**Background**

We are a toy company that sells to large retail chains, which reopen our prices every season. We need a remote-control humanoid toy robot with a water backpack. The child fills the backpack from a small can in the set, and the robot plays only while there is water in it. The remote, the charging lead and a screwdriver are packed with the robot and are not part of this job.

**Goals**

- It travels forward and back, turns, and looks as if it walks, with legs and arms swinging.
- It covers a metre of hard, level floor in 8 s or less.
- The head turns at least 80° each way. The eyes light up, and the robot talks.
- The arms stay where the child sets them. One hand holds 25 g, enough for the can.
- It plays for 40 minutes per charge.

**Constraints**

- Volume is 100,000 a year, at an ex-works cost of 15 euros or less.
- Height is at most 420 mm. Depth is at most 135 mm, standing with the backpack on and the arms down.
- Mass is at most 800 g without water.
- The backpack holds at most 150 ml, so that a spill stays small. Water must not reach the electrics.
- With a full backpack it stays upright on a 5° slope, whichever way it faces.
- The supply on board is 3.7 V and rechargeable. The charging lead gives 5 V through a 3.5 x 1.35 mm barrel plug.
- Children will hold, twist and force every moving part, running or not. Nothing may break or overheat.
- Head, arms and legs withstand a pull of 90 N. EN 71-1 and EN IEC 62115 apply, and the battery may be reached only with a tool.

---

**Walking without walking**

The price decides the legs first. A robot that really steps needs a driven hip and ankle on each side, so at least four geared drives, plus balance sensing. I put driven wheels in the soles instead and leave the legs passive. Both feet together roll the robot, opposite directions turn it, and alternate pulses push one foot ahead of the other. Three motors then do everything: one per foot and one for the head. All three are the same 130 size, which helps the price.

Each leg is a parallelogram. Hip and ankle are 140 mm apart, and a thin acetal link runs 15 mm behind them, so the sole stays flat and the torso upright while the leg swings 6° each way. A rocker in the pelvis makes the legs swing in opposition.

With the feet apart, the weight tries to spread them further. About 0.6 kg rests on the hips with a full tank, so the pull is 5.9 N x 140 mm x sin 6°, or 0.09 N m. A centring spring of at least 35 N acts 10.5 mm from the rocker's pivot. Through the 26.6 mm arms and sockets 12 mm below the hips it gives 35 x 10.5 x 12/26.6 = 0.17 N m. That beats the weight, and to stride against it each foot needs only 0.17/(2 x 0.14) = 0.6 N.

The arms could have motors of their own, but that means two more motors of 17 g, two bridges and two gearboxes. I take the swing from the hips instead. A pushrod from a 16.5 mm lever on the thigh works an 8.5 mm crank at the shoulder, so 6° at the hip becomes about 12° at the arm.

**The foot drive**

Of the height I give 180 mm to the hips, and the foot's body ends 43 mm above the floor, so the gears must lie low. The wheels are 24 mm across. Four spur stages of 26 to 10 teeth, module 0.5, give 45.7 to 1. At 6,000 rpm the wheel turns at 131 rpm, which is 165 mm/s, or a metre in 6.1 s.

Three stages of 36 to 10 would give a similar ratio with one gear fewer. But the gear on the axle would then reach 9.35 mm below the axle, to 2.65 mm above the floor, inside the sole's wall, which lies between 1.2 and 2.8 mm.

At the rated 0.02 N m each driven wheel pushes with 0.02/0.012 = 1.7 N. A 5° slope asks for 0.82 x 9.81 x sin 5° = 0.7 N in all. The gears are moulded acetal on 2 mm steel pins in a greased ABS case. Plain bores are enough at these loads, and ball bearings would only add cost.

**Water on its back**

A bottle inside the torso would sit beside the cell and the boards. I hang the tank outside, so that only one cable enters the body. It is flat, 31 mm deep over its main faces, to stay within the depth. A recess of 38 x 57 x 13 mm faces the speaker, lets it sound and keeps the water to about 120 ml. Two stainless pins sense the water.

A blow-moulded bottle would avoid a seam, but the screw tubes through the tank and the seat of the electrodes need moulded sizes. So there are two clear ABS halves, welded by ultrasound.

Tank and water weigh about 165 g and are centred some 41 mm behind the torso's seam. The driven axles therefore go as far back as the heel allows, 28 mm behind the seam. The tyre then ends at 40 mm, and the foot at 43.

**What children do to it**

The head motor drives a worm on 32 teeth, then 10 on 60, so 192 to 1 and 31 rpm. The motor stalls at 2.4 mN m. Even at a quarter efficiency that is 0.12 N m at the neck, so I put a clutch there: a soft O-ring, squeezed by 15%, that should slip at about 0.06 N m. The head rides on a hollow collar that lifts it over the shoulders as it turns.

Each arm has a rubber-lined clutch, pressed by a spring of 26 N. At a mean radius of 4.6 mm and friction near 1 it slips at 0.12 N m, which puts about 15 N into the pushrod. The rod, 5 x 3.6 mm in acetal and 96 mm between balls, buckles at π² x 2,600 x 19.4/96² = 54 N. Spread, elbow and fingers are braked by squeezed O-rings. If both legs are forced the same way, the rocker's thin arms spring until the stops take over. Each motor has a resettable 0.2 A fuse against a stall.

A sideways pull on a leg ends on headed steel pins that are pressed through the pelvis from inside. The smallest seat is under the hip screw's head: 90 N on a ring of 5.1 to 6 mm is about 11 MPa, which ABS bears. The neck's flange takes the same pull at 1 MPa.

**Shells, wires and assembly**

At 100,000 a year the shells and their trim are injection moulded. The shells are ABS halves with 1.6 mm walls and tapping screws, which keeps them light and lets wires be laid in before closing. The filling can is blow moulded in HDPE. Motors, cell, speaker, microphone, socket, O-rings and most pins are bought.

The foot motors' leads pass a 7 mm hole beside each hip pin and run down inside the leg. The face loom goes through the hollow neck. Chest and face looms have six and seven cores, so their plugs can't be swapped.

Feet, legs, arms and head are built first. The torso's back then lies in a nest and takes speaker, cell, main board, lower body, arms, neck and head drive from the front. The chest closes on six screws and the tank goes on last. For service the tank comes off first, with two screws, because it covers some of the six that open the chest. One more screw frees each leg, once its lead is unplugged.

**Check against the brief**

- Rolling, turning and striding: to be tested. Drives and linkage allow them, but the timing of the pulses must be found.
- Eyes, speech and the stop at an empty tank: to be tested. A mask for 40 LEDs, a 28 mm speaker and the electrodes are there; the boards are still to be laid out and the software written.
- Metre in 8 s: met by calculation with both feet rolling together, 6.1 s. Striding is slower, and must average 76% of that speed, which isn't shown yet.
- Head turn, 80°: met, 90° each way to moulded stops.
- Arms and 25 g in the hand: to be tested. A level arm with the load needs about 0.06 N m at the shoulder, and I expect its brake to hold 0.10.
- 40 minutes: to be tested. 500 mAh at an estimated 0.75 A would give just 40, with nothing left for an aged cell. To last 40 minutes even when worn to 80% takes 500/0.8 = 625 mAh. The cell has 700 mAh, which gives 56 minutes when new and 45 when worn.
- Height: met, 375 mm of 420, and about 380 with the head tipped fully up.
- Depth, 135 mm: met with the feet together, about 119 mm from toes to tank, and nominally 119 + 140 x sin 6° = 134 mm if it stops at full stride. This is why the hips stop at 6° each way: at 10° the feet would span about 153 mm. The price is shorter steps and a smaller swing of the arms. The last millimetre must cover tolerances and play, still to be summed; if it can't, the hips must stop earlier, which saves about 1.2 mm per half degree.
- Mass: met, 704 g of 800.
- Water: volume met, about 120 ml of 150; that the electrics stay dry isn't shown yet. The weld, cap and cable entry need a leak test. The torso has no seals against spills at its seam, neck and shoulders, so the boards need a coating.
- 5° slope: to be tested. I estimate that it tips backward between 6 and 8°, which is the layout's weakest point. Arms set backward lower it; the balance must be worked out that way too, and the tank made smaller if it falls short.
- Supply and plug: met, 3.7 V cell and 3.5 x 1.35 mm socket.
- Forcing by hand: to be tested, above all the slip torques of the clutches. The foot drives have none, so their tooth loads and a stalled motor's heat need a sum.
- 90 N pull: to be tested. On an arm it overcomes the clutch spring, and the load then hangs on a 2.6 mm screw in acetal. Sideways at the foot it also bends the hip with 90 N x 180 mm = 16 N m, too much for the 4 mm pin alone; pin and seat must be recalculated and strengthened.
- Battery behind a tool: met, by the chest's six screws. The rest of both standards is to be tested.
- 15 euros: not costed, so open until parts, moulds and labour are priced. Passive legs, arms driven from the hips, one motor type and plain bearings all serve it.

Two compromises remain. The soles clear the floor by only 1.2 mm, so carpet is out. And the centring spring can't turn a standing gearbox backward, so the robot may stop with its feet apart until the wheels roll again.

design.py (build123d, millimetres) builds the pieces and their assembly, and ends with product, the parts list, where each made piece names the folder of its shop programs. Part 1 of 4:

FILE: design.py
"""Remote-control humanoid toy with a water backpack. Left and right are the robot's own: its left is +x, and it faces -y."""
import cmath
import math
from dataclasses import dataclass, replace
from functools import cache

from build123d import *


# ---------------------------------------------------------------- sizes
# Shells are drawn with Z along the pull of their mould and Y upward. Outlines are lists of corners (x, y) or (x, y, radius).
SIDE = Location(Plane.YZ)  # legs, pelvis and neck: X backward, Y up, Z to the left
FRONT = Location(Plane.XZ)  # torso, head, shoulders and tank: X to the left, Y up, Z forward
WALL = 1.6
COVE, ROOT = WALL / 2, WALL / 4  # the radius inside a corner between walls, and at the root of a loaded rib
DRAFT, RIB_DRAFT, TUBE_DRAFT, END_TAPER = 1.0, 0.75, 1.5, 4
SHUT_OFF = 3  # the lean of an opening's edge, where cavity and core shut on each other
PLAY = 0.2  # on the diameter, at moulded pivots
BOND = 0.05  # cement under a trim piece
PEG, PEG_HOLE, GRIP = 2.4, 2.5, 8.1  # a pin's bore is straight for GRIP


@dataclass(frozen=True)
class Screw:
    """A pan-head tapping screw and the sizes of its bosses."""
    d: float
    length: float
    head: float
    head_high: float
    pilot: float
    clear: float
    well: float
    boss: float
    spigot: float


BIG = Screw(2.6, 8, 4.9, 2.1, 2.1, 2.9, 5.4, 5.6, 4.4)
SMALL = Screw(2.0, 6, 3.8, 1.6, 1.6, 2.3, 4.3, 4.6, 3.6)
PIVOT = replace(BIG, boss=8.1)  # its boss and its well are the journals of a joint
SEAT = 2.8  # a screw's head lies this far from the seam
SPIGOT = 1.0  # a boss enters the other half this far

# Axes, as (y, z) in the side view
HIP, KNEE, ANKLE = (-2, 180), (-12, 115), (4, 40)
NOD = (-6, 322)
STRIDE, SWING = 6, 14  # each way, at the hips and at the shoulders' cranks
LINK_OFFSET = 15  # the parallel link lies this far behind hip and ankle
LEG_SEAM, LEG_LEAN = 42, 0.047  # the seam of a leg at the floor, and how it leans inward
SHOULDER, SHOULDER_TILT = (57.5, 279), 16  # the spread axis as (x, z); the swing axis rises outward through it
UPPER_ARM, FOREARM, CANNON = 48, 53, 85
SPREAD_RANGE, ELBOW_RANGE, FINGER_RANGE, TURN_RANGE, NOD_RANGE = (14, 90), (0, 90), (0, 45), (-90, 90), (0, 16)

HEAD_TURN = -4
SPREAD_LEFT, SPREAD_RIGHT = 33.5, 38
ELBOW_LEFT, ELBOW_RIGHT = 12, 26
FINGERS_OPEN = 22.5
CAN_AT, CAN_TURN = (-101.8, -75.8, 177.9), (-3, 0, 22)  # its spout is pinched between thumb and fingers

# Foot: rows of (height, toe, heel, half width)
SOLE, FOOT_TOP = 1.2, 43
FOOT_ROWS = {1: [(-1, -61, 43, 33), (12, -61, 42.5, 31), (25, -59.5, 40.5, 27), (34, -55, 38.5, 23), (40, -47, 37, 20), (45, -37, 35, 16.5)],
             -1: [(-1, -61, 43, 31.5), (12, -61, 42.5, 29), (25, -59.5, 40.5, 25), (34, -55, 38.5, 22.5), (40, -47, 37, 20), (45, -37, 35, 16.5)]}
INSTEP = [(-39, 36), (-34.5, 46, 5), (-29, 47.3, 1), (-25, 57.5, 3), (-20, 57.5, 2), (-15, 50, 3), (22, 50, 3), (28, 57, 2), (33, 56, 2), (37.5, 44, 12), (37.5, 36)]
INSTEP_HALF = 14
FOOT_BAND = [(45, 30), (28, 19, 3), (-16, 19, 3), (-27, 30, 3), (-41, 32, 3), (-43, 48), (-52, 48), (-52, 27, 3), (-33, 23, 3), (-20, 7, 3), (31, 7, 3), (45, 16)]
FOOT_BADGE = [(10, 10.5), (24, 10.5), (24, 15.5), (20, 15.5), (19, 14.5), (10, 14.5)]
FOOT_SCREWS = [(-49.5, 11), (28.5, 46)]
WHEEL_D, WHEEL_WIDE, WHEEL_X, TYRE, TYRE_TAPER = 24, 15, 38.5, 2.5, 0.017
DRIVEN_AXLE, IDLE_AXLE = (28, WHEEL_D / 2), (-32.5, WHEEL_D / 2)  # the rear wheels stand at the very heel, under the tank

# Shin and thigh: rows of (height, front, rear, half width)
ANKLE_DISC, ANKLE_FACES, ANKLE_GAP = 32, {1: 67, -1: 8.5}, 21
KNEE_DISC, KNEE_FACES, KNEE_TONGUE, KNEE_CHEEKS = 23, {1: 60, -1: 13}, 32, {1: 50.2, -1: 25.2}
SHIN_ROWS = {1: [(40, -29, 38, 26), (58, -29.5, 37, 25), (75, -31.5, 33.5, 22), (88, -35.5, 29, 20.8), (104, -40, 22, 20.4), (114, -41, 18, 20.4)],
             -1: [(40, -29, 38, 25.5), (58, -29.5, 37, 24.5), (75, -31.5, 33.5, 21), (88, -35.5, 29, 20), (104, -40, 22, 19.6), (114, -41, 18, 19.6)]}
SHIN_SIDE = [(-45, 52), (-10, 42.5), (18, 42.5), (45, 54), (45, 111), (-34, 111), (-45, 98)]
CALF, CALF_HALF = [(7.5, 100), (8.5, 127, 1), (18.5, 136, 1), (22, 124, 8), (19.5, 110, 6), (21, 100)], 11
SHIN_VENTS = [((7.5, 78), (-6, 62)), ((1.5, 83), (-8.5, 70)), ((-4, 88), (-12, 78))]
SHIN_SCREWS = [(-11, 66)]
THIGH_ROWS = {1: [(114, -41, 2, 19.4), (127, -41, 4.5, 19.6), (150, -37, 12, 19), (165, -32, 17.5, 17.8), (180, -27, 20.5, 16.2), (198, -21, 21, 13.6)],
              -1: [(114, -41, 2, 21.6), (127, -41, 4.5, 21.2), (142, -38.8, 9.2, 20.4), (152, -36.5, 12.8, 18), (161, -33.5, 16.2, 17), (172, -29.6, 19.2, 11.5), (198, -21, 21, 10.5)]}
THIGH_SIDE = [(-46, 130), (-38.5, 117.5), (-20, 117.5), (10, 124), (30, 124), (30, 172), (15, 191, 14), (-2, 196, 30), (-19, 191, 14), (-46, 160)]
THIGH_PLATE = [(-8, 190, 3), (-17, 180, 6), (-29, 146, 12), (-20, 131, 12), (-4, 134, 12), (1, 150, 20), (11, 178, 8), (6, 189, 4)]
PLATE_FACE, PLATE_LEAN, PLATE_PEGS = 82, 0.157, [(-12, 144), (-9, 173)]  # the plate's face, carried on to the floor
PLATE_VENTS = [((-19, 143 + 7 * k), (-8, 149 + 7 * k)) for k in range(3)]
PLATE_BORDER, PLATE_NOTCH = 2.8, ((-19.3, 172), (-23.3, 160.5))
THIGH_SCREWS = [(-5, 136), (-2.5, 151)]  # from the inner side

# Pelvis
PELVIS_HALF, PELVIS_R, WAIST = 24.7, 21, 197
PELVIS_NOSE = (-8, 20, 165, 174.6)  # y of its middle, radius, bottom, top
PELVIS_SCREWS = [(-1, 192.5), (9, 169), (-10.5, 175)]  # the third holds the seam shut against the centring spring

# Torso: rows of (height, half width, depth of the flank, corner x, corner depth, depth)
TORSO_ROWS = {1: [(194, 31, 15, 25, 23.5, 27.5), (208, 31.5, 16, 25.5, 24.5, 28.5), (215, 34.5, 17.5, 28, 26.5, 30.5), (229, 41.5, 18.5, 33, 28.5, 33), (241, 45, 18, 35, 29.5, 35),
                  (255, 48, 17, 36, 30.5, 36.5), (268, 48, 16, 35, 28.5, 35), (281, 46, 14, 33, 24.5, 30.5), (291, 42, 12, 31, 19.5, 24.5), (301, 37, 9, 28, 14, 17)],
              -1: [(194, 31, 13, 25, 20.5, 22), (208, 31.5, 13, 25.5, 21, 22.5), (215, 34.5, 13, 28, 21.5, 23), (229, 41.5, 14, 32, 22, 23.7), (241, 45, 14, 34, 22.5, 24),
                   (255, 48, 14, 35, 22.5, 24), (268, 48, 14, 35, 22.5, 24), (281, 46, 13, 33, 22, 24), (291, 42, 12, 31, 21, 24), (301, 37, 10, 28, 20, 23.5)]}
TORSO_TOP, SHOULDER_FACE = 298, -14.5  # the face lies along the swing axis from the spread axis
BELT = [(29.7, 198.5), (35, 198.5), (35, 204), (29.7, 207.5)]
BELT_LEDGE = [(30.4, 208.5), (33.4, 208.5), (33.4, 210), (31.2, 211.5)]
BELT_PLATE = [(22, WAIST), (22, 201), (17, 208.5)]
COD, COD_FACE = [(8.5, 175), (15.5, 181.5), (15.5, 199)], 30.3
COD_TAB = (-6, 6, 177.5, 182)
PECTORAL = [(12.5, 284), (9, 265), (10.5, 259), (9.5, 254), (10.5, 249), (7, 245), (7, 241), (11.5, 241), (11.5, 237), (21, 223.5), (39.5, 231.5), (43.5, 252, 10), (27.5, 293), (23, 288.5)]
PECTORAL_CROWN = [(12.5, 281), (10, 266), (11.5, 259), (10.5, 254), (11.5, 249), (9, 243.5), (22, 243, 14), (38, 255, 6), (26, 287)]
STRIP = [(4.5, 202), (5.5, 214), (10.8, 224.5), (10.2, 229), (10.2, 240), (6, 240), (6, 245), (9.6, 249), (8.6, 254), (9.6, 259), (8.2, 265), (11.7, 285), (22, 289.5, 10), (25.5, 295), (15, 292.6)]
STRIP_FACE = 39.5
RIB_ACCENT, RIB_FOOT = [(38.6, 229.3, 0.5), (23, 221.5, 1), (19.5, 216, 0.5), (30, 213, 1)], 22.8
BELT_ACCENT = [(11, 188), (14, 193), (11.3, 198), (7, 198), (5, 195.5)]
ICON_PAD, ICON_Z = 9, 267.5
POWER_PAD, POWER_Z = 11.4, 224
LENS, LENS_Z, LENS_X = 5.4, 254, 13.4
SOCKET_Z = 235.5
TORSO_SCREWS = [(22, 288), (37, 243), (11, 206.5)]  # each on both sides

# Neck and head
COLLAR_SIZE, COLLAR_LOW, COLLAR_DISH, COLLAR_THICK, COLLAR_RING = (55, 44), 295.3, 92, 2, 297.3
NECK_D, KNUCKLE_D, KNUCKLE_HALF, LUG_HALF = 30, 29, 20, 9
NECK_HUMP, NECK_HUMP_HALF = [(-6, 306), (14, 306), (15, 314, 4), (21.5, 321, 8), (19.5, 335, 8), (0, 339, 12), (-9, 333)], 13
HEAD_SEAM, HEAD_FACE, HEAD_HALF, CHIN, CROWN = 44, 58, 36.5, 299.5, 366.5
BROW = [(-30, 280), (HEAD_FACE + 2, 280), (HEAD_FACE + 0.6, 354, 10), (HEAD_FACE - 4, CROWN - 1, 10), (HEAD_SEAM - 6, CROWN + 4), (-30, CROWN + 4)]  # as (how far forward, height)
HEAD_ROWS = [(297, 9), (308, 15), (319, 20), (337, 21.5), (345, 31), (354, 47), (360, 50), (369, 52)]  # height, depth behind the seam
WINDOW = (60, 312, 351, 9)  # width, bottom, top, radius below
EAR, EAR_Z = (9, 18, 4.5), 339.5
MIC_Z = 306
HEAD_LINE_X, NAPE_PANEL = WINDOW[0] / 2 - 0.3, [(-22, 304), (-22, 343, 4), (22, 343, 4), (22, 304)]
CREST_AXIS, CREST_LINE = 352, [(-59, 5), (-28, 23), (6, 12.5)]  # a barrel: (y, radius) at its front, top and rear
CREST_PLAN = (17.8, 25.2, -22.3)  # half width, half length and y of its middle
HEAD_SCREWS = [(28, 358.8), (27.3, 308.8)]  # each on both sides
WELL_MOUTH = (4, 41.5)  # width, and depth behind the seam, of the land that blunts an upper well's edge where it runs out on the flank

# Shoulder: X along the swing axis, from the spread axis
SHOULDER_FRONT = [(SHOULDER_FACE, -21), (1, -20.5, 10), (15, -13.5, 6), (21, -6.5, 4), (19.5, 15.5, 6), (5, 20.8, 20), (SHOULDER_FACE, 21.3)]
SHOULDER_ROWS = [(-23, 20), (-12, 23), (-2, 23.3), (9, 21), (17, 16.5), (23, 10)]  # height, half depth
SHOULDER_INSERT = [(-12.8, -16.5, 0.6), (2, -13, 20), (13.2, -6.6, 1), (11.6, 11.5, 2), (0, 15, 30), (-12.8, 14.2, 0.6)]
SHOULDER_FIN = [(-11, 20), (6.4, 24.3), (13, 17.5)]
ARM_NECK, ARM_BARREL, ARM_BARREL_HALF = 16, 18.4, 8.3

# Arm: Y along the link, from its upper joint
ARM_BLOCK, ELBOW_HALF = [(9, -37.4), (13, -32.5, 1), (12.5, -28, 1), (9, -25)], 14.5
ELBOW_DISC, ELBOW_TONGUE, ELBOW_GAP, TONGUE_HALF = 21, 20, 7.7, 7.15
FOREARM_ROWS = {1: [(-55, -11.5, 12.5, 9.5), (-44, -13.5, 14, 12.5), (-31, -16, 15.5, 15), (-19, -18, 15.5, 15.5), (-9, -19, 15, 13.5)],
                -1: [(-55, -11.5, 12.5, 9), (-45, -13.3, 13.9, 10.2), (-32, -15.8, 15.4, 14.8), (-19, -18, 15.5, 17), (-9, -19, 15, 15.5)]}
FOREARM_SIDE = [(-25, -FOREARM), (25, -FOREARM), (25, -28), (8.5, -11.3), (-12, -11.3), (-25, -16)]
FOREARM_VENTS = [((-5, -26), (5, -32)), ((-5, -32), (4, -37.5)), ((-3.5, -38), (3, -42))]
FOREARM_SCREWS = [(0, -34)]
CANNON_LINE = [(-11.3, 8.5), (-15, 8.5, 0.6), (-16, 12, 1), (-20, 13.5, 1), (-22, 16, 4), (-38, 18.8, 50), (-57, 16, 3), (-60, 13.2, 1), (-64, 14.5, 10), (-76, 20.5, 6), (-86, 20.8)]
CANNON_SCREWS = [(0, -22.5), (7, -62)]
CANNON_RING, CANNON_DOME, RING_BACK, CANNON_MOUTH = 37, 31, -76.5, [(-25, -76.8), (25, -85.2)]
CANNON_PLATE, CANNON_STRIP, CANNON_HOSE = (-28, -42, 13), (-29, -47, 7), (-27, 2.8, 9)  # from, to and width; the hose's first rib, pitch and count
CANNON_SEAM, CANNON_LUG, CANNON_POCKET = -48, (-4, 2, -65, -58), [(5, -73.5, 1), (15, -73.5, 1), (11.5, -65.5, 1), (4, -65.5, 1)]

# Hand, seen from the front: X outward, Y along the arm from the wrist
PALM = [(-9, -0.2, 1), (9, -0.2, 3), (15.5, -15, 8), (14.6, -27, 4), (12.4, -34, 2), (5, -34), (1, -29, 1), (3.5, -19, 5), (-3, -13.5, 6), (-9, -13, 1)]
PALM_HALF = 15
THUMB = [(-8, -7.5), (-12.5, -9, 2), (-18, -16, 2), (-16, -23, 2), (-9, -29.5, 1.5), (-6.8, -26.8, 1), (-12, -21, 2), (-13, -16.8, 2), (-8, -12.6)]
GUARD_ROWS, GUARD_HALF = [(-29, 15.8), (-21, 17.3), (-14, 17.6), (-7, 14.9), (1, 11)], 17.2  # along the arm, how far outward
GUARD_LINE = [(-11, -10), (-11, -19), (-7, -24.5), (7, -24.5), (11, -19), (11, -10)]
GUARD_EDGE = [(-12, -9.5), (-2, -11), (4, -17.8), (12.5, -18.3), (12.5, -32), (-12, -32)]
KNUCKLE, KNUCKLE_DISC, FINGER_LONG, FINGER_WIDE, FINGER_SHUT = (5, -31), 10, 20, 5.9, 200

# Tank
TANK_SEAM, TANK_DEPTHS = -41, {1: 16, -1: 15}
TANK_OUTLINE = [(13, 188, 1), (15.5, 204, 1), (21, 206.5, 2), (28.5, 217, 3), (32, 240, 20), (34, 262, 10), (33, 287, 3), (26, 301, 2), (19, 304, 1)]
TANK_PANEL = [(13, 208, 1), (22, 224, 2), (22, 276, 4), (25, 284, 2), (17, 299, 1)]
TANK_TOP, FILLER_D, CAP_D, CAP_TOP = 304, 24, 28.5, 320.5
SPOUT_END, SPOUT_DROP, SPOUT_D = (-47.5, 205), 24, 21
TANK_SCREW, TANK_PEG = (26.5, 253), (0, 208)
TANK_HOLLOW, TANK_DUCT = ((-19, 19, 230, 287), 13), ((-11, 11, 170, 240), 5.5)  # outline and depth: they let the speaker sound, and keep the water to 120 ml
LEVEL_Z = 273
TANK_LINE = [(-14.5, 254), (-14.5, 226), (-8.5, 214.8), (8.5, 214.8), (14.5, 226), (14.5, 254)]
LEAD_D, LEAD_Z, LEAD_END = 4, 203, -25.6

# Filling can: X along its base from the spout's end, Y up from the base
CAN_BODY, CAN_HALF, CAN_WALL = [(0, 0, 6), (71, 0, 6), (68, 14, 6), (37, 28, 8), (0, 15, 6)], 16, 1.0
CAN_HANDLE = [(63, 8), (67, 22), (56, 36), (46, 37), (38, 23)]
CAN_SPOUT, CAN_SPOUT_D, CAN_RIBS = [(10.5, 9), (10.5, 45)], (16, 9), (13.5, 15.5, 17.5)


# Gears, all of one module; the pinions' teeth are shifted out and the wheels' in
MODULE, BACKLASH, SHIFT, PINION = 0.5, 0.12, 0.3, 10
PIN, PIN_TIGHT, PIN_LOOSE = 2, 1.95, 2.15  # gear pins and axles; a tight bore sits on a knurl
MOTOR_D, MOTOR_FLATS, MOTOR_LONG, MOTOR_BOSS, MOTOR_SHAFT, MOTOR_LUGS, MOTOR_TAIL = 20, 15, 25, 6, 9.5, 6.6, (10, 2)  # size 130
MOTOR_RPM, MOTOR_OHMS = 6000, 6.2  # at 3.7 V it stalls with 0.6 A and 2.4 N mm

# Foot drive: four stages of 26 to 10
FOOT_WHEEL, GEAR_WIDE, GEAR_STEP, PINION_WIDE = 26, 2, 2.6, 2.9
GEAR_CENTRES = MODULE * (PINION + FOOT_WHEEL) / 2
GEAR_PINS = [(DRIVEN_AXLE[0] - GEAR_CENTRES * (math.sqrt(0.5) + k), DRIVEN_AXLE[1] + GEAR_CENTRES * math.sqrt(0.5)) for k in (2, 1, 0)]
FOOT_MOTOR = (GEAR_PINS[0][0] - GEAR_CENTRES * math.sqrt(0.5), DRIVEN_AXLE[1])
FOOT_RATIO = (FOOT_WHEEL / PINION) ** 4
CASE_FLOOR, CASE_RIM, CASE_TOP, CASE_WALL, FIRST_GEAR = 22, 34.4, 36, 1.3, 33.9  # along x
CASE_OUTLINE = [(-14.5, 3.3, 3), (36.8, 3.3, 8), (36.8, 16, 8), (32.5, 27.5, 3), (-14.5, 27.5, 3)]
CASE_SCREWS, CASE_PEGS = [(-6, 24), (29.8, 24)], [(12.6, 6.9), (-11, 19.5)]
GEAR_PIN_LONG, AXLE_LONG, IDLE_AXLE_LONG, AXLE_END = 16, 40, 30, 61.3
AXLE_GEAR_WIDE, AXLE_HUB, TYRE_BEAD = 2.5, 4, (3, 0.4)  # the bead's width and height

# Leg linkage
LEG_PIN, LEG_PIN_TIGHT, LEG_PIN_SLIP, LEG_PIN_LOOSE = 4, 3.95, 4.0, 4.1  # each pin is pressed into one half, and only the four greased journals of a leg have play
HIP_SCREW, HIP_THREAD, HIP_DRILL = (2.5, 5, 6, 1.2), 6, (2.05, 7.5)  # M2.5: diameter, length, head and its height; depth of the thread; the drilled hole
HIP_SEAT, HIP_GRIP, HIP_BOSS, ANKLE_PIN_LONG, LINK_PIN_LONG, HEEL_PIN_LONG = 44, 5, 12, 45, 31, 20
PIN_HEAD, PIN_POINT, HIP_PIN_LONG = (7, 1.4), (2.1, 2.6), HIP_SEAT + 0.15 - HIP_BOSS  # diameter and length of the head that bears inside the pelvis, and of the link pin's point
LINK_X, LINK_THICK, LINK_WIDE, LINK_EYE, LINK_SET = 36.2, 3.6, 5.5, 8.4, 1.3  # the link shows only behind the knee; its shank is set forward to pass the calf
LINK_TOP, LINK_FOOT = (HIP[0] + LINK_OFFSET, HIP[1]), (ANKLE[0] + LINK_OFFSET, ANKLE[1])
KNEE_PEG_R, KNEE_PEG, KNEE_PEG_HOLE = 7.7, 3.3, 3.4  # a peg's drafted root fills its hole
KNEE_ROOM = 0.2  # each way, along the knee's slot and round its two backing pegs
WIRE_HOLE, WIRE_HOLE_D = (-9.5, 186), 7  # it passes the motor lead's JST GH plug, 5.6 across corners
HIP_LUG, HIP_LUG_AT, HIP_LUG_SPAN, HIP_LUG_HIGH = (15.5, 19.5), 225, 36, 4.5  # it stops the stride together with the link's pin
PELVIS_NECK, NECK_PAD, TORSO_FLOOR = (-18.5, 15), 1, 2.6  # where it enters the torso; how much thicker its walls are there, and the floor that they grip
ROCKER_AT, ROCKER_ARM, ROCKER_THICK, ROCKER_BALL, ROCKER_TAIL = (HIP[0], 168), 26.6, 3, 4.6, 10.5
ROCKER_LEAF = [(14, 0.4, 3.9), (20, -0.1, 2.5), (25.6, -1.1, 1.1)]  # front and rear edge along an arm, which springs to the stop if both legs are forced one way
ROCKER_HUB, ROCKER_THROAT = (7, 6), [(14.5, -2, 1), (7.5, -1, 0.6), (9.5, 0.6, 2.5)]  # the hub's rear corner, and the rounded throat between prong and arm
FORK_R, FORK_RELIEF = 1.5, 1.7  # the radius at a prong's root, and how far the fork's floor falls away from the spring toward it
CENTRING_SPRING = (5.5, 1, 14)  # outside, wire, fitted length
HIP_LEVER, CRANK_LEVER, ROD_BALL, ROD_BALL_X, ROD_BALL_DEEP = 16.5, 8.5, 4, 27.6, 2  # where the balls lie in thigh and crank
ROD_THICK, ROD_WIDE, ROD_X, ROD_KNEE, ROD_GAP = 3.6, 5, 20.3, 26, 0.3  # a flat bar that buckles at 54 N, three times what the clutch lets through
ROD_FOOT = (HIP[0] - HIP_LEVER, HIP[1])

# Shoulder: places along the swing axis, from the spread axis
CRANK_D, CRANK_BORE, CRANK_FLANGE, CRANK_BACK, CRANK_THICK, SHAFT_D, SHAFT_SQUARE = 13.6, 10, 25, -27, 3, 6, 7
CLUTCH_SPRING = (9, 1, 8)  # outside, wire, fitted length
CRANK_THROAT = 3.8  # the pushrod's ball snaps through it
CRANK_STOP, CRANK_STOP_HALF, CRANK_OVER = 10, 1, 4  # radius and half width of the chest's rib that stops the crank, so many degrees past its swing
SHOULDER_PEG, INSERT_PEG = (-6, 11.8), (-7, -11)
CLUTCH_LINING, CLUTCH_WASHER = (6.4, 12, 1), (3.2, 9, 0.8)  # bore, outside and thickness; the washer is ISO 7093 M3
CRANK_END = SHOULDER_FACE - 0.9 * CLUTCH_LINING[2]  # under the squeezed lining
ARM_RING, FINGER_RING, RING_ROOM = (8.5, 2), (4, 1.5), 0.8  # bore and cord of the O-rings that brake the joints, and the share of the cord that their seats leave
RING_GAP, RING_SEAT = RING_ROOM * ARM_RING[1], 12.6
ELBOW_LUG, ELBOW_LUG_SPAN, ELBOW_LUG_HIGH = (6.1, 8.5), 50, 3  # two of them stop the elbow
ARM_SCREWS, HAND_SCREWS, WRIST = [(0, -31)], [(6, -8)], (4.5, 6)
FINGER_BARREL, FINGER_PIN, FINGER_TAIL = 7.2, 4, 6.6

# Head drive: a worm on 32 teeth, then 60 to 10
SPINDLE, SPINDLE_END, FLANGE_D, FLANGE_Z, JOURNAL, COLLAR_BORE = 11, 280.5, 19.5, (288.4, 290.4), 16, 23.2
STOP_LUG, STOP_LUG_HALF, NECK_GEAR_Z, SHELF_Z = 13, 4, (284, 287), (282, 283.8)
NECK_RING, NECK_RING_SEAT, NECK_HUB = (10.6, 2.65), (15.5, 1), (18, 4)  # bore and cord of the clutch's O-ring; diameter and height of its seat and of the gear's hub
NECK_GATE, GATE_POCKET = (0, 11.5), (3, 0.6)  # the gear's gate lies in a pocket, so that its vestige clears the shelves
GATE_FLAT = 0.5  # on the flange of the cannon's dome, so that the gate's vestige clears the ring
WORM_WHEEL, NECK_WHEEL, WORM_D, WORM_LONG = 32, 60, 5, 10
WORM_SHAFT, WORM_SHAFT_LONG, HEAD_MOTOR_Z = (-14, 10.5), 40, 260  # x, and how far ahead of the neck
HEAD_MOTOR_X, HEAD_RATIO = WORM_SHAFT[0] + 9.2, WORM_WHEEL * NECK_WHEEL / PINION
HEAD_CASE_X, HEAD_CASE_HALF, HEAD_CASE_DEEP, HEAD_CASE_WALL = (-24.2, 22), 9.4, 22.1, 1.4
HEAD_CASE_SCREWS, HEAD_CASE_PEG = [(-7, 273), (7, 273)], (-18, 255)
HEAD_CASE_MOUNTS = {(17.5, 273): HEAD_CASE_DEEP - 0.3, (-20.3, 273): 15}  # place and depth of the lobes that are screwed to the back; the one beside the pinion ends ahead of the pushrod's seat
MOUNT_FLOOR = -21.3  # their bosses are cored down to the wall of the back
MESH_WAY = (-1.2, -0.9)  # the head's drive is set down this far aside, and slides into mesh as its peg runs to the end of a slot
TOE = [(42, 300), (20, COLLAR_LOW + 0.05, 1), (17.5, COLLAR_LOW + 0.05, 1), (16.8, 314), (30, 314)]  # the head rides the collar on this rib

# Electrics: outlines as (x0, x1, z0, z1), faces as how far ahead of the torso's seam
BOARD_THICK = 1.6
MAIN_BOARD, MAIN_FACE, MAIN_SCREWS = (-29, 29, 211, 247), -10.4, [(-24.6, 214.5), (24.6, 214.5), (-24.6, 243.5), (24.6, 243.5)]  # their bosses join the walls of the cell's bay
ANTENNA_TAB = (7, 228, 7)  # reach, height and width of the main board's bare tab, which holds the antenna clear of copper, cell and water
CHEST_BOARD, CHEST_FACE, CHEST_SCREWS = (-18, 18, 219, 273), 26, [(-13, 243), (13, 266)]
FACE_BOARD, FACE_FACE, FACE_SCREWS = (-23, 23, 302.7, 359), 50.8, [(14, 355.3), (-14, 306.5)]
EYE_X, EYE_Z, EYE_PITCH, MASK_PEGS = 12.6, 335, 3.8, [(0, 330), (0, 340)]
EYE_DOTS = [(side * EYE_X + EYE_PITCH * (column - 2), EYE_Z + EYE_PITCH * (row - 1.5)) for row in range(4) for side in (-1, 1) for column in range(5)]
WINDOW_BACK, LENS_SEAT, PAD_SEATS, PAD_FACES = 55, 33, (31.5, 29), (37.6, 38.8)
SOCKET, TOUCH_SPRING, MICROPHONE = (6.4, 5, 11.5), (5, 0.35), (6, 2.7)
CELL, CELL_Z, CELL_SEAT = (42, 30, 6), 231, -20.3
SPEAKER_D, SPEAKER_Z, SPEAKER_SEAT = 28, 265.5, -21
PLUGS = {"speaker": (-18.7, 241.5), "face": (-6, 241.5), "chest": (6, 241.5), "switch": (18, 241.5), "head": (24.5, 234), "tank": (-24.5, 221.5), "right": (-15, 215.5), "cell": (0, 215.5), "left": (15, 215.5)}
CHEST_PLUG, FACE_PLUG, WIRE_D, LOOM_D = (14, 234), (0, 315), 0.9, 1.6
LOOM_WAY = (10.5, 4)  # from the head into the neck; it passes the face loom's JST SH plug, 9 x 2.8
LOOM_LOOP = (-1.5, 225, 10)  # middle and radius of the chest loom's slack, which lets the chest lie 55 open while it is plugged
GASKET, GASKET_ROOM, CELL_PAD = 1.5, 1.2, (30, 20, 3)  # both are squeezed
SWITCH_AT, SWITCH_HUMP, TANK_SCREW_LONG = (9, 13.2, 289.28), 1, 12  # the neck's lug presses the hump in by 0.8
FERRULE = (6, 3)  # crimped on each end of the tank's lead, it bears the pull
CAP_LEAD, CAP_SHUT, GASKET_D = 6, 90, 24.8  # the angle at which the lugs stand when the cap is tight, under the middle of the neck's ridges
TANK_SEAT, ELECTRODE, ELECTRODE_PITCH, CARRIER_AT = 2.1, 20, 7, 10
WELD_RIDGE, WELD_RING = (0.5, 0.1, 0.35), 6.8  # root, crest and height of the energy director, and its diameter round each screw


# ---------------------------------------------------------------- features
def corners(points, fill):
    """An outline's corners, the ways of its sides, the angle at each corner and how far its radius reaches along the sides."""
    at, n = [complex(*p[:2]) for p in points], len(points)
    sides = [at[(k + 1) % n] - at[k] for k in range(n)]
    turns = [cmath.phase(sides[k] / sides[k - 1]) for k in range(n)]
    reach = [(p[2] if len(p) > 2 else 0) * math.tan(abs(turn) / 2) for p, turn in zip(points, turns)]
    room = [min(1, fill * abs(sides[k]) / (reach[k] + reach[(k + 1) % n] or 1e-9)) for k in range(n)]
    return at, [s / abs(s) for s in sides], turns, [reach[k] * min(room[k - 1], room[k]) for k in range(n)]


def inset(points, by, least=0.3):
    """The outline moved inward, by one amount or by one for each side; round corners keep the radius least."""
    at, ways, turns, reach = corners(points, 0.92)
    by, hand, out = by if isinstance(by, list) else [by] * len(at), math.copysign(1, sum(turns)), []
    for k, turn in enumerate(turns):
        mean, skew = (by[k - 1] + by[k]) / 2, (by[k - 1] - by[k]) / 2
        slide = skew * hand / math.sin(turn / 2) if abs(turn) > 0.5 else 0
        p = at[k] + ways[k - 1] * cmath.rect(1, turn / 2) * complex(slide, hand * mean / math.cos(turn / 2))
        radius = reach[k] and max(reach[k] / math.tan(abs(turn) / 2) - mean * math.copysign(1, turn * hand), least)
        out.append((p.real, p.imag, radius))
    return out


def outline_edges(points, place):
    """The lines and arcs through the corners, in their order."""
    at, ways, turns, reach = corners(points, 0.99)
    spot, edges = lambda p: place(p.real, p.imag), []
    for k, turn in enumerate(turns):
        start, end, following = at[k] - ways[k - 1] * reach[k], at[k] + ways[k] * reach[k], (k + 1) % len(at)
        if reach[k]:
            middle = (start + end) / 2 - 1j * (end - start) / 2 * math.tan(turn / 4)
            edges.append(Edge.make_three_point_arc(spot(start), spot(middle), spot(end)))
        edges.append(Edge.make_line(spot(end), spot(at[following] - ways[k] * reach[following])))
    return edges


def outline(points, place=lambda x, y: (x, y, 0)):
    return Wire(outline_edges(points, place))


def skinned(sections):
    """A solid through sections along Y that have the same lines and arcs: cubic rails run through them, and each line or arc is a face lofted across its rails."""
    faces = []
    for edges in zip(*sections):
        steps = 1 if edges[0].geom_type == GeomType.LINE else 3
        rails = [Edge.make_spline([edge @ (k / steps) for edge in edges], parameters=list(range(len(edges)))) for k in range(steps + 1)]
        faces += Shell.make_loft([Wire([rail]) for rail in rails]).faces()
    ends = [Face(Wire([face.edges().sort_by(Axis.Y)[k] for face in faces])) for k in (0, -1)]
    return Solid(Shell([*faces, *ends]))


def both(points):
    """A symmetric outline from its half at +x, listed from the bottom up."""
    return [*points, *((-p[0], *p[1:]) for p in reversed(points) if p[0])]


def flipped(points):
    return [(-p[0], *p[1:]) for p in points]


def paired(spots):
    return [*spots, *flipped(spots)]


def rect(x0, x1, y0, y1, r=0):
    return [(x0, y0, r), (x1, y0, r), (x1, y1, r), (x0, y1, r)]


def polar(centre, r, angle):
    return centre[0] + r * math.cos(math.radians(angle)), centre[1] + r * math.sin(math.radians(angle))


def stroke(a, b, wide):
    """The outline of a round-ended bar from a to b."""
    a, b = complex(*a), complex(*b)
    way = (b - a) / abs(b - a) * wide / 2
    return [(p.real, p.imag, wide / 2) for p in (a - way - 1j * way, b + way - 1j * way, b + way + 1j * way, a - way + 1j * way)]


def band(points, wide=0.7):
    """The outline of a panel line along an open run of corners."""
    return [*points, *inset(points, [*[wide] * (len(points) - 1), 0])[::-1]]


def flattened(solid):
    """A ruled loft with true planes for its flat sides."""
    flat = lambda face: face.geom_type == GeomType.BSPLINE and face.is_planar
    return Solid(Shell([Face(face.outer_wire()) if flat(face) else face for face in solid.faces()])) if any(map(flat, solid.faces())) else solid


def creases(body):
    """The sharp edges that stand out from a solid."""
    normals = {}
    for face in body.faces():
        for edge in face.edges():
            normals.setdefault(edge, []).append(face.normal_at(edge @ 0.5))
    return [edge for edge, ways in normals.items() for a, b in zip(ways, ways[1:]) if a.get_angle(b) > 20 and not body.is_inside(edge @ 0.5 + (a - b).normalized() * 0.05)]


def slab(points, z0, z1, t=0, draft=DRAFT, bevel=0, edge=0, lean=0, true_at=None, least=0.3):
    """An extrusion that narrows toward z1 by its draft, t inside the outline, with a bevel or a round edge at z1."""
    way, true_at = math.copysign(1, z1 - z0), z0 if true_at is None else true_at
    ring = lambda z, more=0: outline(inset(points, t + more + way * (z - true_at) * math.tan(math.radians(draft)), least), lambda x, y: (x, y, z - lean * y))
    if not draft and not bevel:
        solid = Solid.extrude(Face(ring(z0)), (0, 0, z1 - z0))
    else:
        solid = Solid.make_loft([ring(z0), ring(z1 - way * bevel), ring(z1, bevel)] if bevel else [ring(z0), ring(z1)], ruled=True)
        solid = flattened(solid)
    return solid.fillet(edge, solid.faces().sort_by(Axis.Z)[-1 if way > 0 else 0].edges()) if edge else solid


def prism(points, z0, z1, t=0):
    return slab(points, z0, z1, t, 0)


def across(points, x0, x1, t=0):
    """An outline given as (Z, Y), extruded along X."""
    return Solid.extrude(Face(outline(inset(points, t), lambda z, y: (x0, y, z))), (x1 - x0, 0, 0))


def rod(a, b, d):
    way = Vector(b) - Vector(a)
    return Solid.make_cylinder(d / 2, way.length, Plane(a, z_dir=way))


def post(at, d, z0, z1, draft=DRAFT, lead=0):
    """A boss or a core pin: d across at its tip z0, where it has its lead-in, and wider toward z1."""
    way, r = math.copysign(1, z1 - z0), d / 2
    line = [(0, z0), *([(r - lead, z0), (r, z0 + way * abs(lead))] if lead else [(r, z0)]), (r + abs(z1 - z0) * math.tan(math.radians(draft)), z1), (0, z1)]
    return turned(line).moved(Pos(*at))


def hole(at, d, z0, z1, lead=0):
    """A straight bore with its mouth, and a lead-in, at z0."""
    return post(at, d, z0, z1, 0, -lead)


def turned(line):
    """An outline (radius, Z) revolved about Z."""
    return Solid.revolve(Face(outline(line, lambda r, z: (r, 0, z))), 360, Axis.Z)


def spun(line, t=0, ends=(1, 1), at=(0, 0), angle=0, taper=END_TAPER):
    """A line of (Y, radius) revolved about Y, t inside it, with tapered ends that follow t or open. It is then turned by angle and set at a place."""
    rise = math.copysign(1, line[-1][0] - line[0][0]) * math.tan(math.radians(taper))
    points = [(0, line[0][0] - rise * line[0][1]), *((p[1], p[0], *p[2:]) for p in line), (0, line[-1][0] + rise * line[-1][1])]
    points = [(max(p[0], 0) if 0 < k <= len(line) else 0, *p[1:]) for k, p in enumerate(inset(points, [t * ends[0], *[t] * (len(line) - 1), t * ends[1], 0]))]
    return Solid.revolve(Face(outline(points, lambda r, y: (0, y, -r))), 360, Axis.Y).moved(Pos(*at) * Rot(0, 0, angle))


def arc_slot(centre, r, start, end, wide, z0, z1):
    """A curved slot for a peg that swings from the angle start to end."""
    arc, edges = lambda *spots: Edge.make_three_point_arc(*((*p, z0) for p in spots)), []
    for radius, a, b, turn in ((r + wide / 2, start, end, 90), (r - wide / 2, end, start, -90)):
        edges.append(arc(*(polar(centre, radius, angle) for angle in (a, (a + b) / 2, b))))
        edges.append(arc(polar(centre, radius, b), polar(polar(centre, r, b), wide / 2, b + turn), polar(centre, 2 * r - radius, b)))
    return Solid.extrude(Face(Wire(edges)), (0, 0, z1 - z0))


def sector(centre, radii, middle, span, z0, z1, draft=DRAFT):
    """A stretch of a ring about the angle middle, which narrows toward z1 by its draft."""
    def ring(z):
        t = abs(z - z0) * math.tan(math.radians(draft))
        inner, outer = ([(*polar(centre, r, middle + way * (span / 2 - math.degrees(t / r))), z) for way in (-1, 0, 1)] for r in (radii[0] + t, radii[1] - t))
        return Wire([Edge.make_three_point_arc(*outer), Edge.make_line(outer[2], inner[2]), Edge.make_three_point_arc(*inner[::-1]), Edge.make_line(inner[0], outer[0])])
    return Solid.make_loft([ring(z0), ring(z1)], ruled=True)


def between(rows, y):
    """The row at height y, on curves that pass through the given rows and never overshoot them."""
    k = max(0, min(sum(row[0] <= y for row in rows) - 1, len(rows) - 2))
    rates = [[(v - u) / (b[0] - a[0]) for u, v in zip(a, b)] for a, b in zip(rows, rows[1:])]
    slopes = [rates[0], *([2 * p * q / (p + q) if p * q > 0 else 0 for p, q in zip(a, b)] for a, b in zip(rates, rates[1:])), rates[-1]]
    h = rows[k + 1][0] - rows[k][0]
    s = (y - rows[k][0]) / h
    return [(1 + 2 * s) * (1 - s) ** 2 * a + s * (1 - s) ** 2 * h * p + s * s * (3 - 2 * s) * b + s * s * (s - 1) * h * q
            for a, b, p, q in zip(rows[k], rows[k + 1], slopes[k], slopes[k + 1])][1:]


def faceted(x0, x1, high, first, second, crown=1.0, r=3):
    """Half a section from seam to seam: two ends, two bevels given as (along, deep) and a crowned side."""
    return [(x0, 0), (x0 + 0.07 * (high - first[1]), high - first[1], r), (x0 + first[0], high - crown, r), ((x0 + first[0] + x1 - second[0]) / 2, high + crown / 2, 200),
            (x1 - second[0], high - crown, r), (x1 - 0.07 * (high - second[1]), high - second[1], r), (x1, 0)]


@dataclass(frozen=True)
class Half:
    """One side of a seam. Heights h count from the seam into this half; bodies run a little past the seam and are trimmed when they are shelled."""
    side: int
    seam: float = 0
    lean: float = 0

    def z(self, h, y=0):
        return self.seam - self.lean * y + self.side * h

    def slab(self, points, high, t=0, bevel=0, edge=0, draft=DRAFT, past=2, least=0.3):
        return slab(points, self.z(-past - t), self.z(high - t), t, draft, bevel and max(bevel - 0.6 * t, 0.2), edge and max(edge - t, 0.4), self.lean, self.seam, least)

    def rounded(self, body, radius):
        """A body whose sharp edges in this half are rounded."""
        solid = body.solid()
        return solid.fillet(radius, [edge for edge in creases(solid) for at in [edge @ 0.5] if self.side * (at.Z - self.z(0, at.Y)) > 0])

    def coved(self, body, t, ribs=(), wall=WALL):
        """At t = wall a body is the room inside a shell. It is then rounded, so that the walls meet in a radius and the ribs stand on one."""
        if t != wall:
            return body
        room = self.rounded(body, wall / 2)
        return self.rounded(room.cut(*ribs), ROOT) if ribs else room

    def disc(self, at, d, face, t=0, bevel=1):
        """A round body that ends at Z = face."""
        return post(at, d - 2 * t, face - self.side * t, self.z(-2.2 - t, at[1]), DRAFT, max(bevel - 0.6 * t, 0))

    def loft(self, rows, section, t=0, count=12):
        """A smooth body along Y through the rows, t inside its surface."""
        ys = [rows[0][0] + (rows[-1][0] - rows[0][0]) * k / (count - 1) for k in range(count)]
        cuts, sections = [section(*between(rows, y)) for y in ys], []
        for k, (y, cut) in enumerate(zip(ys, cuts)):
            a, b = max(k - 1, 0), min(k + 1, count - 1)
            middles = [[(complex(*p[:2]) + complex(*q[:2])) / 2 for p, q in zip(c, c[1:])] for c in (cuts[a], cuts[b])]
            slopes = [((m1 - m0) / way).imag / (ys[b] - ys[a]) for m0, m1, way in zip(*middles, corners(cut, 1)[1])]
            feet = [(p[0] + (p[0] - q[0]) / q[1] * (3 + abs(t)), -3 - abs(t)) for p, q in ((cut[0], cut[1]), (cut[-1], cut[-2]))]
            points = inset([feet[0], *cut[1:-1], feet[1]], [*(t * min(math.hypot(1, s), 2.2) for s in slopes), 0])
            sections.append(outline_edges(points, lambda x, h: (x, y, self.z(h, y))))
        return skinned(sections)

    def notch(self, points, high, draft=DRAFT):
        """An opening in the rim, which the core forms."""
        return self.slab(points, high, draft=draft, past=7)

    def window(self, points, high):
        """A deep notch. It is as wide at its end, and its edges lean so that cavity and core shut on a slope."""
        return self.notch(inset(points, high * (math.tan(math.radians(DRAFT)) - math.tan(math.radians(SHUT_OFF)))), high, SHUT_OFF)

    def beyond(self, h=0):
        """All that lies on the far side of the height h."""
        return slab(rect(-300, 300, -300, 600), self.z(h), self.z(-200), draft=0, lean=self.lean)

    def recess(self, at, d, floor, t=0):
        """A round hollow in the outside, with its floor at Z = floor."""
        return post(at, d + 2 * t, floor - self.side * t, floor + self.side * 70)

    def ring_groove(self, at, d, face):
        """It leaves a hub in the middle of a disc that ends at Z = face."""
        return self.recess(at, d, face - self.side * 0.5).cut(post(at, d - 5, face + self.side * 0.1, face - self.side, 15))

    def tube(self, at, d, bore, tip):
        """A boss for a pin, cored out behind the pin's end."""
        floor = tip + self.side * GRIP
        cores = [hole(at, bore, tip, floor, 0.3), post(at, bore - 0.6, floor, floor + self.side * 40, -RIB_DRAFT)] if bore > 3 else [post(at, bore, floor, tip, RIB_DRAFT)]
        return self.boss(at, d, tip, TUBE_DRAFT).cut(*cores)

    def boss(self, at, d, tip, draft=RIB_DRAFT):
        """A round pad that runs from Z = tip into the wall."""
        return post(at, d, tip, tip + self.side * 70, draft)

    def rib(self, points, tip, lead=0):
        """A rib that runs from Z = tip, where it has its lead-in, into the wall, and thickens on the way."""
        return slab(points, tip + self.side * 40, tip, draft=RIB_DRAFT, bevel=lead, true_at=tip)


@dataclass(frozen=True)
class Casing:
    """A moulded half shell: its skin, the openings in its rim, and its screws as (place, screw). Their heads lie in wells of the one half and they bite in the bosses of the other."""
    half: Half
    skin: object
    openings: object = None
    screws: tuple = ()
    wells: bool = False
    wall: float = WALL
    seat: float = SEAT

    def pits(self, t):
        z = self.half.z
        return [post(at, screw.well + 1.5 * t, z(self.seat - 1.4 * t, at[1]), z(70, at[1]), RIB_DRAFT) for at, screw in self.screws if self.wells]

    def room(self, t):
        """What lies t under the surface, with the openings."""
        room = self.skin(self.half, t)
        room = room.fuse(*self.openings(self.half)) if self.openings else room
        return room.cut(*self.pits(t)) if self.pits(t) else room

    def screw_places(self):
        return [Pos(*at, self.half.z(self.seat, at[1])) * Rot(90 - 90 * self.half.side, 0, 0) for at, _ in self.screws]


def pair(first, second, skin, openings, screws, **more):
    """Two casings that close on each other; the screws go in from the second."""
    return Casing(first, skin, openings, screws, False, **more), Casing(second, skin, openings, screws, True, **more)


def web(half, a, b, tip, thick=1.4):
    """A straight rib from a to b."""
    return half.rib([p[:2] for p in stroke(a, b, thick)], tip)


def gusset(half, at, behind):
    """A web from the front wall through a screw's boss; wires pass over it along the seam."""
    return web(half, (at[0] - 42, at[1]), (at[0] + behind, at[1]), half.z(2.5, at[1]))


def sized(spots, screw=BIG):
    return [(at, screw) for at in spots]


def join(*solids):
    add(list(solids), clean=False)


def cut(*solids):
    add(list(solids), mode=Mode.SUBTRACT, clean=False)


def shell(casing, *inside):
    """The skin less the room inside, which leaves the ribs and bosses. It is trimmed at the seam, but for the spigots that enter sockets under the other half's wells."""
    half, z, room = casing.half, casing.half.z, casing.room(casing.wall)
    biting = [] if casing.wells else casing.screws
    room = room.cut(*inside, *(half.boss(at, screw.boss, z(-SPIGOT - 0.1, at[1])) for at, screw in biting))
    spigots = [post(at, screw.spigot, z(-SPIGOT, at[1]), z(1, at[1]), DRAFT, 0.3) for at, screw in biting]
    body = casing.skin(half, 0)
    join(body)
    cut(room, *casing.pits(0))
    cut(half.beyond().cut(*spigots) if spigots else half.beyond())
    for at, screw in casing.screws:
        if casing.wells:
            cut(hole(at, screw.clear, z(-1, at[1]), z(casing.seat + 1, at[1])), *([hole(at, screw.spigot + PLAY, z(-0.1, at[1]), z(SPIGOT, at[1]), 0.6)] if casing.seat == SEAT else ()))
        else:
            floor = half.side * (height(body, half, at) - z(-SPIGOT, at[1])) - casing.wall
            cut(pilot(at, screw, z(-SPIGOT, at[1]), half.side * min(floor, 11 * screw.pilot)))


def dowel_seat(casing, at):
    """The tube that takes a dowel, or in the other half the boss that carries it."""
    half = casing.half
    return half.tube(at, 4.8, PEG_HOLE, half.z(-1)) if casing.wells else half.boss(at, 4, half.z(-1))


def dowel(casing, at):
    if not casing.wells:
        join(post(at, PEG, casing.half.z(-3), casing.half.z(1), 0, 0.3))


def pilot(at, screw, mouth, deep):
    """The cored hole in which a screw cuts its thread; it runs deep from its mouth, along Z or against it."""
    r, way = screw.pilot / 2, math.copysign(1, deep)
    return turned([(0, mouth - way), (r + 0.2, mouth - way), (r + 0.2, mouth), (r, mouth + 0.3 * way), (r - abs(deep) * math.tan(math.radians(RIB_DRAFT)), mouth + deep), (0, mouth + deep)]).moved(Pos(*at))


def over(half, points, t=0):
    """All that lies over an outline, seen along the pull."""
    return prism(points, half.z(2.5, points[0][1]), half.z(70, points[0][1]), t)


def relief(half, body, points, rise, root=0.7, t=0):
    """A layer that follows a body's surface over an outline: from root under the surface to rise above it."""
    return (body(half, -rise) & over(half, points, t)).cut(body(half, root))


def sunk(half, body, points, deep, t=0):
    """A hollow of even depth in a body's surface."""
    return over(half, points, t).cut(body(half, deep))


def pegs(half, body, spots, up=0.6):
    """Pegs that hang from a trim piece through the wall under it."""
    return [post(at, PEG, (top := height(body(half, 0), half, at)) - half.side * 3, top + half.side * up, 0, 0.3) for at in spots]


def peg_holes(half, body, spots):
    return [hole(at, PEG_HOLE, (top := height(body(half, 0), half, at)) + half.side * 3, top - half.side * 4.5) for at in spots]


def height(solid, half, at):
    """Z of a body's outer surface over a place."""
    return max((p.Z for p, _ in solid.find_intersection_points(Axis((*at, 0), (0, 0, 1)))), key=lambda z: half.side * z)


def mirrored(piece, about=Plane.XY):
    with BuildPart() as part:
        add(piece, clean=False)
        mirror(about=about, mode=Mode.REPLACE)
    return part.part


def teeth(count, shift):
    """The outline of an involute wheel, with a tooth on +X."""
    pitch, pressure = MODULE * count / 2, math.radians(20)
    base, tip, root = pitch * math.cos(pressure), pitch + MODULE * (1 + shift), pitch - MODULE * (1.25 - shift)
    involute = lambda r: math.tan(a := math.acos(min(base / r, 1))) - a
    wide = lambda r: math.degrees((MODULE * (math.pi / 2 + 2 * shift * math.tan(pressure)) - BACKLASH / 2) / (2 * pitch) + involute(pitch) - involute(r))
    spot, edges = lambda r, angle: (*polar((0, 0), r, angle), 0), []
    for k in range(count):
        middle, radii = 360 * k / count, (root, (max(root, base) + tip) / 2, tip)
        up, down = [spot(r, middle - wide(r)) for r in radii], [spot(r, middle + wide(r)) for r in radii[::-1]]
        edges += [Edge.make_three_point_arc(*up), Edge.make_line(up[2], down[0]), Edge.make_three_point_arc(*down), Edge.make_line(down[2], spot(root, middle + 360 / count - wide(root)))]
    return Face(Wire(edges))


def meshed(driver, driver_angle, driver_teeth, driven, driven_teeth):
    """The angle at which a wheel stands when its gaps meet the driver's teeth."""
    toward = math.degrees(math.atan2(driven[1] - driver[1], driven[0] - driver[0]))
    return toward + 180 - (driver_angle - toward) * driver_teeth / driven_teeth + 180 / driven_teeth


# ---------------------------------------------------------------- skins: each link's outer body, t inside its surface
OUTER, INNER = Half(1, LEG_SEAM, LEG_LEAN), Half(-1, LEG_SEAM, LEG_LEAN)
PLUS, MINUS = Half(1), Half(-1)
FACE, NAPE = Half(1, HEAD_SEAM), Half(-1, HEAD_SEAM)
TANK_FRONT, TANK_REAR = Half(1, TANK_SEAM), Half(-1, TANK_SEAM)
CASE_LID, CASE_REAR = Half(1, WORM_SHAFT[1]), Half(-1, WORM_SHAFT[1])
GUARD = Half(1, -10)
ANKLE_SEAM = OUTER.z(0, ANKLE[1])

def on_shoulder(x, y):
    """A point of the left shoulder's outline, as (x, z) of the torso."""
    p = complex(*SHOULDER) + complex(x, y) * cmath.rect(1, math.radians(SHOULDER_TILT))
    return p.real, p.imag


@cache
def foot_body(half, t):
    plan = lambda toe, heel, wide: [(toe, 0), (toe + 1.6, 0.55 * wide, 16), (toe + 12, 0.93 * wide, 22), (toe + 44, wide + 0.4, 120), (heel - 7, 0.93 * wide, 4), (heel - 1, 0.66 * wide, 4), (heel, 0)]
    return half.loft(FOOT_ROWS[half.side], plan, t)


def foot_skin(half, t):
    body = foot_body(half, t) & half.slab(rect(-80, 60, SOLE, FOOT_TOP), 60, t)
    instep = Half(half.side, ANKLE_SEAM).slab(INSTEP, INSTEP_HALF, t, past=1.5, **(dict(edge=WALL + COVE, least=1) if t else dict(bevel=1)))
    body = half.coved(body.cut(half.recess(ANKLE, ANKLE_DISC + 2, ANKLE_SEAM + half.side * (ANKLE_GAP - 0.5), t)), t)
    return body.fuse(instep).cut(half.recess(ANKLE, 11, ANKLE_SEAM + half.side * (INSTEP_HALF + 0.2), t))


@cache
def shin_body(half, t):
    return half.loft(SHIN_ROWS[half.side], lambda front, rear, wide: faceted(front, rear, wide, (7, 6), (15, 11)), t)


def shin_skin(half, t):
    body = half.coved(shin_body(half, t) & half.slab(SHIN_SIDE, 50, t), t, [gusset(half, at, 12) for at in SHIN_SCREWS])
    knee, ankle = half.disc(KNEE, KNEE_DISC, KNEE_FACES[half.side], t, 1.5), half.disc(ANKLE, ANKLE_DISC, ANKLE_FACES[half.side], t, 2 - half.side)
    return body.fuse(half.slab(CALF, CALF_HALF, t, bevel=3, past=1.5), half.coved(knee, t), half.coved(ankle, t) if half is INNER else ankle)


@cache
def thigh_body(half, t):
    bevels = ((8, 6), (9, 7)) if half is OUTER else ((4.5, 5), (6, 5))
    return half.loft(THIGH_ROWS[half.side], lambda front, rear, wide: faceted(front, rear, wide, *bevels, 0.7), t, 14)


def thigh_skin(half, t):
    cheek = KNEE_CHEEKS[half.side]
    body = half.coved(thigh_body(half, t) & half.slab(THIGH_SIDE, 50, t), t, [gusset(half, at, 6 if half is OUTER else 2) for at in THIGH_SCREWS])
    body = body.fuse(half.coved(half.disc(KNEE, KNEE_TONGUE, cheek, t, 0), t))
    body = body.cut(half.recess(KNEE, KNEE_DISC + 1.4, cheek, t))
    if half is OUTER:
        return body.cut(half.recess(HIP, 6.8, HIP_SEAT, 0.75 * t))
    floor = PELVIS_HALF + 0.4 + t
    return body.cut(slab([(-45, 215), (-45, 175), (HIP[0] - PELVIS_R - 0.8, 174), *pelvis_outline(PELVIS_R + 0.6), (HIP[0] + PELVIS_R + 0.8, 174), (40, 175), (40, 215)], floor, 0, -t, -DRAFT))


def pelvis_outline(r):
    """The lower corners of the pelvis, round about the hip."""
    return [(*polar(HIP, r / math.cos(math.pi / 8), 202.5 + 45 * k), r) for k in range(4)]


def pelvis_skin(half, t):
    y, r, low, high = PELVIS_NOSE
    front, rear, rim = *PELVIS_NECK, WAIST + 10
    top = [(HIP[0] + PELVIS_R, WAIST - 3.5), (rear, WAIST - 0.1), (rear, rim), (front, rim), (front, WAIST - 0.6), (HIP[0] - PELVIS_R, WAIST - 3.5)]
    nose = spun([(low, r - 5), (low + 3, r, 3), (high, r)], t, at=(y, 0))
    return half.slab([*pelvis_outline(PELVIS_R), *top], PELVIS_HALF, t, edge=WALL + COVE if t == WALL else 0).fuse(nose - half.beyond(-1.2 - t))


@cache
def torso_body(half, t):
    def section(wide, flank, x, corner, deep):
        side = [(wide, 0), (wide - 1, flank, 7), (x, corner, 16), (13, deep, 50)]
        return [*side, *flipped(side)[::-1]]
    return half.loft(TORSO_ROWS[half.side], section, t, 15)


def torso_skin(half, t):
    low, high = on_shoulder(SHOULDER_FACE - 0.3, -40), on_shoulder(SHOULDER_FACE - 0.3, 21)
    body = torso_body(half, t) & half.slab(both([(low[0], WAIST), low, high, (COLLAR_SIZE[0] / 2 + 3, TORSO_TOP)]), 60, t)
    body = body.cut(post((0, COLLAR_LOW + COLLAR_DISH), 2 * (COLLAR_DISH + COLLAR_THICK + t - 0.04), half.z(-4 - t), half.z(60), 0.6))  # the trough under the collar
    body = half.coved(body, t, torso_ribs(half))
    return body.fuse(half.coved(half.slab(both(COD), COD_FACE, t, bevel=1.5, past=1.5), t)) if half is PLUS else body


def neck_line():
    return [(SPINDLE_END, SPINDLE / 2), (FLANGE_Z[0] - 0.3, SPINDLE / 2), (FLANGE_Z[0], FLANGE_D / 2), (FLANGE_Z[1], FLANGE_D / 2), (FLANGE_Z[1] + 0.15, JOURNAL / 2), (COLLAR_LOW - 1.45, JOURNAL / 2),
            (COLLAR_LOW - 1.2, COLLAR_BORE / 2 - 0.2), (COLLAR_RING, COLLAR_BORE / 2 - 0.2), (COLLAR_RING + 0.25, NECK_D / 2), (312, NECK_D / 2)]


def neck_skin(half, t):
    bore = [(SPINDLE_END - 2, SPINDLE / 2 - t), (FLANGE_Z[0] + t, SPINDLE / 2 - t), (FLANGE_Z[1] + 0.5, JOURNAL / 2 - t), (COLLAR_LOW - 1.2 + t, JOURNAL / 2 - t),
            (COLLAR_RING + t, COLLAR_BORE / 2 - 0.2 - t), (COLLAR_RING + 0.1 + t + 0.5, NECK_D / 2 - t), (312 - t, NECK_D / 2 - t)]
    return (spun(bore if t else neck_line()) - half.beyond(-1.2 - t)).fuse(half.slab(NECK_HUMP, NECK_HUMP_HALF, t, edge=5, past=1.5), half.disc(NOD, KNUCKLE_D, half.z(KNUCKLE_HALF), t, 1.5))


def head_outline():
    return both([(HEAD_HALF, CHIN, 13), (HEAD_HALF, CROWN - 1.2, 2.5), (0, CROWN + 0.6, 400)])


@cache
def head_body(half, t):
    if half is FACE:
        return half.slab(head_outline(), HEAD_FACE - HEAD_SEAM, t, edge=3, draft=1.5) & across(BROW, -50, 50, t)
    section = lambda deep: [(HEAD_HALF + 1, 0), (HEAD_HALF + 0.3 - 0.03 * deep, 0.6 * deep, 6), (HEAD_HALF - 3 - 0.08 * deep, deep, 4), (-HEAD_HALF + 3 + 0.08 * deep, deep, 4), (-HEAD_HALF - 0.3 + 0.03 * deep, 0.6 * deep, 6), (-HEAD_HALF - 1, 0)]
    body, chin_to_crown = half.loft(HEAD_ROWS, section, t, 16), both([(2 * HEAD_HALF, CHIN), (2 * HEAD_HALF, CROWN - 3), (0, CROWN + 0.6, 400)])
    if t == WALL:
        body = half.coved(body & half.slab(chin_to_crown, 70, t, draft=1.5), t)
    return body & half.slab(head_outline(), 70, t, draft=1.5)


def head_skin(half, t):
    if half is FACE:
        return head_body(half, t)
    z, y = -NOD[0], NOD[1]
    lug = across([(z + 26, y - 10.3), (z - 9.5, y - 9.5, 9.5), (z - 9.5, y + 9.5, 9.5), (z + 26, y + 10.3)], -20, 20, t) & slab(rect(-LUG_HALF, LUG_HALF, 300, 340), z + 25, z - 12, t, RIB_DRAFT, true_at=z)
    return head_body(half, t).fuse(half.coved(lug, t))


@cache
def shoulder_body(half, t):
    section = lambda deep: [(-19, 0), (-18.5, deep, 1), (0, deep - 0.3, 70), (14, deep - 3.5, 5), (21.5, 0.45 * deep, 5), (22.5, 0)]
    return half.loft(SHOULDER_ROWS, section, t, 10)


def shoulder_skin(half, t):
    body = half.coved(shoulder_body(half, t) & half.slab(SHOULDER_FRONT, 40, t), t)
    return body if t else body.fuse(half.slab(SHOULDER_FIN, 6, draft=8, past=0.5))


def upper_arm_skin(half, t):
    elbow = (0, -UPPER_ARM)
    barrel = rod((-20, 0, 0), (20, 0, 0), ARM_BARREL - 2 * t) & half.slab(rect(-ARM_BARREL_HALF, ARM_BARREL_HALF, -20, 20), 20, t, past=1)
    neck = spun([(-30, ARM_NECK / 2), (-14, ARM_NECK / 2), (-9, ARM_NECK / 2 - 1), (-1, ARM_NECK / 2 - 1)], t) - half.beyond(-1.2 - t)
    return barrel.fuse(neck, half.slab(both(ARM_BLOCK), ELBOW_HALF - 0.5, t, bevel=2.5, past=1.5), half.slab(rect(-7.5, 7.5, -UPPER_ARM, -29), ELBOW_HALF - 1, t, past=1.8), half.disc(elbow, ELBOW_DISC, half.z(ELBOW_HALF), t))


def elbow_tongue(half, t):
    return [half.coved(body, t) for body in (half.disc((0, 0), ELBOW_TONGUE, half.z(TONGUE_HALF), t, 0.4), half.slab(rect(-7.5, 7.5, -20, 0), TONGUE_HALF - 0.3, t, past=1.8))]


@cache
def forearm_body(half, t):
    return half.loft(FOREARM_ROWS[half.side], lambda rear, front, wide: faceted(rear, front, wide, (7, 5.5), (6, 5), 0.6), t, 10)


def forearm_skin(half, t):
    return (forearm_body(half, t) & half.slab(FOREARM_SIDE, 40, t)).fuse(*elbow_tongue(half, t))


def cannon_hose(half):
    """The ribs of the mock hose at the back of the cannon."""
    first, pitch, count = CANNON_HOSE
    ribs = [(y, between([(-57, 16), (-38, 18.3), (-22, 16)], y)[0] - 0.9) for y in (first - pitch * k for k in range(count))]
    return [spun([(y - 0.7, 2.9), (y - 0.3, 3.4), (y + 0.3, 3.4), (y + 0.7, 2.9)], at=(x, 0)) - half.beyond(-0.6) for y, x in ribs]


def cannon_skin(half, t):
    return (spun(CANNON_LINE, t, (1, -1)) - half.beyond(-1.2 - t)).fuse(*elbow_tongue(half, t), *(() if t else cannon_hose(half)))


def hand_skin(half, t):
    return half.slab(PALM, PALM_HALF, t, bevel=1.2).fuse(half.slab(rect(-WRIST[0], WRIST[0], -5, 4), WRIST[1], t, past=1.5), half.disc(KNUCKLE, KNUCKLE_DISC, half.z(PALM_HALF + 2), t, 1.5))
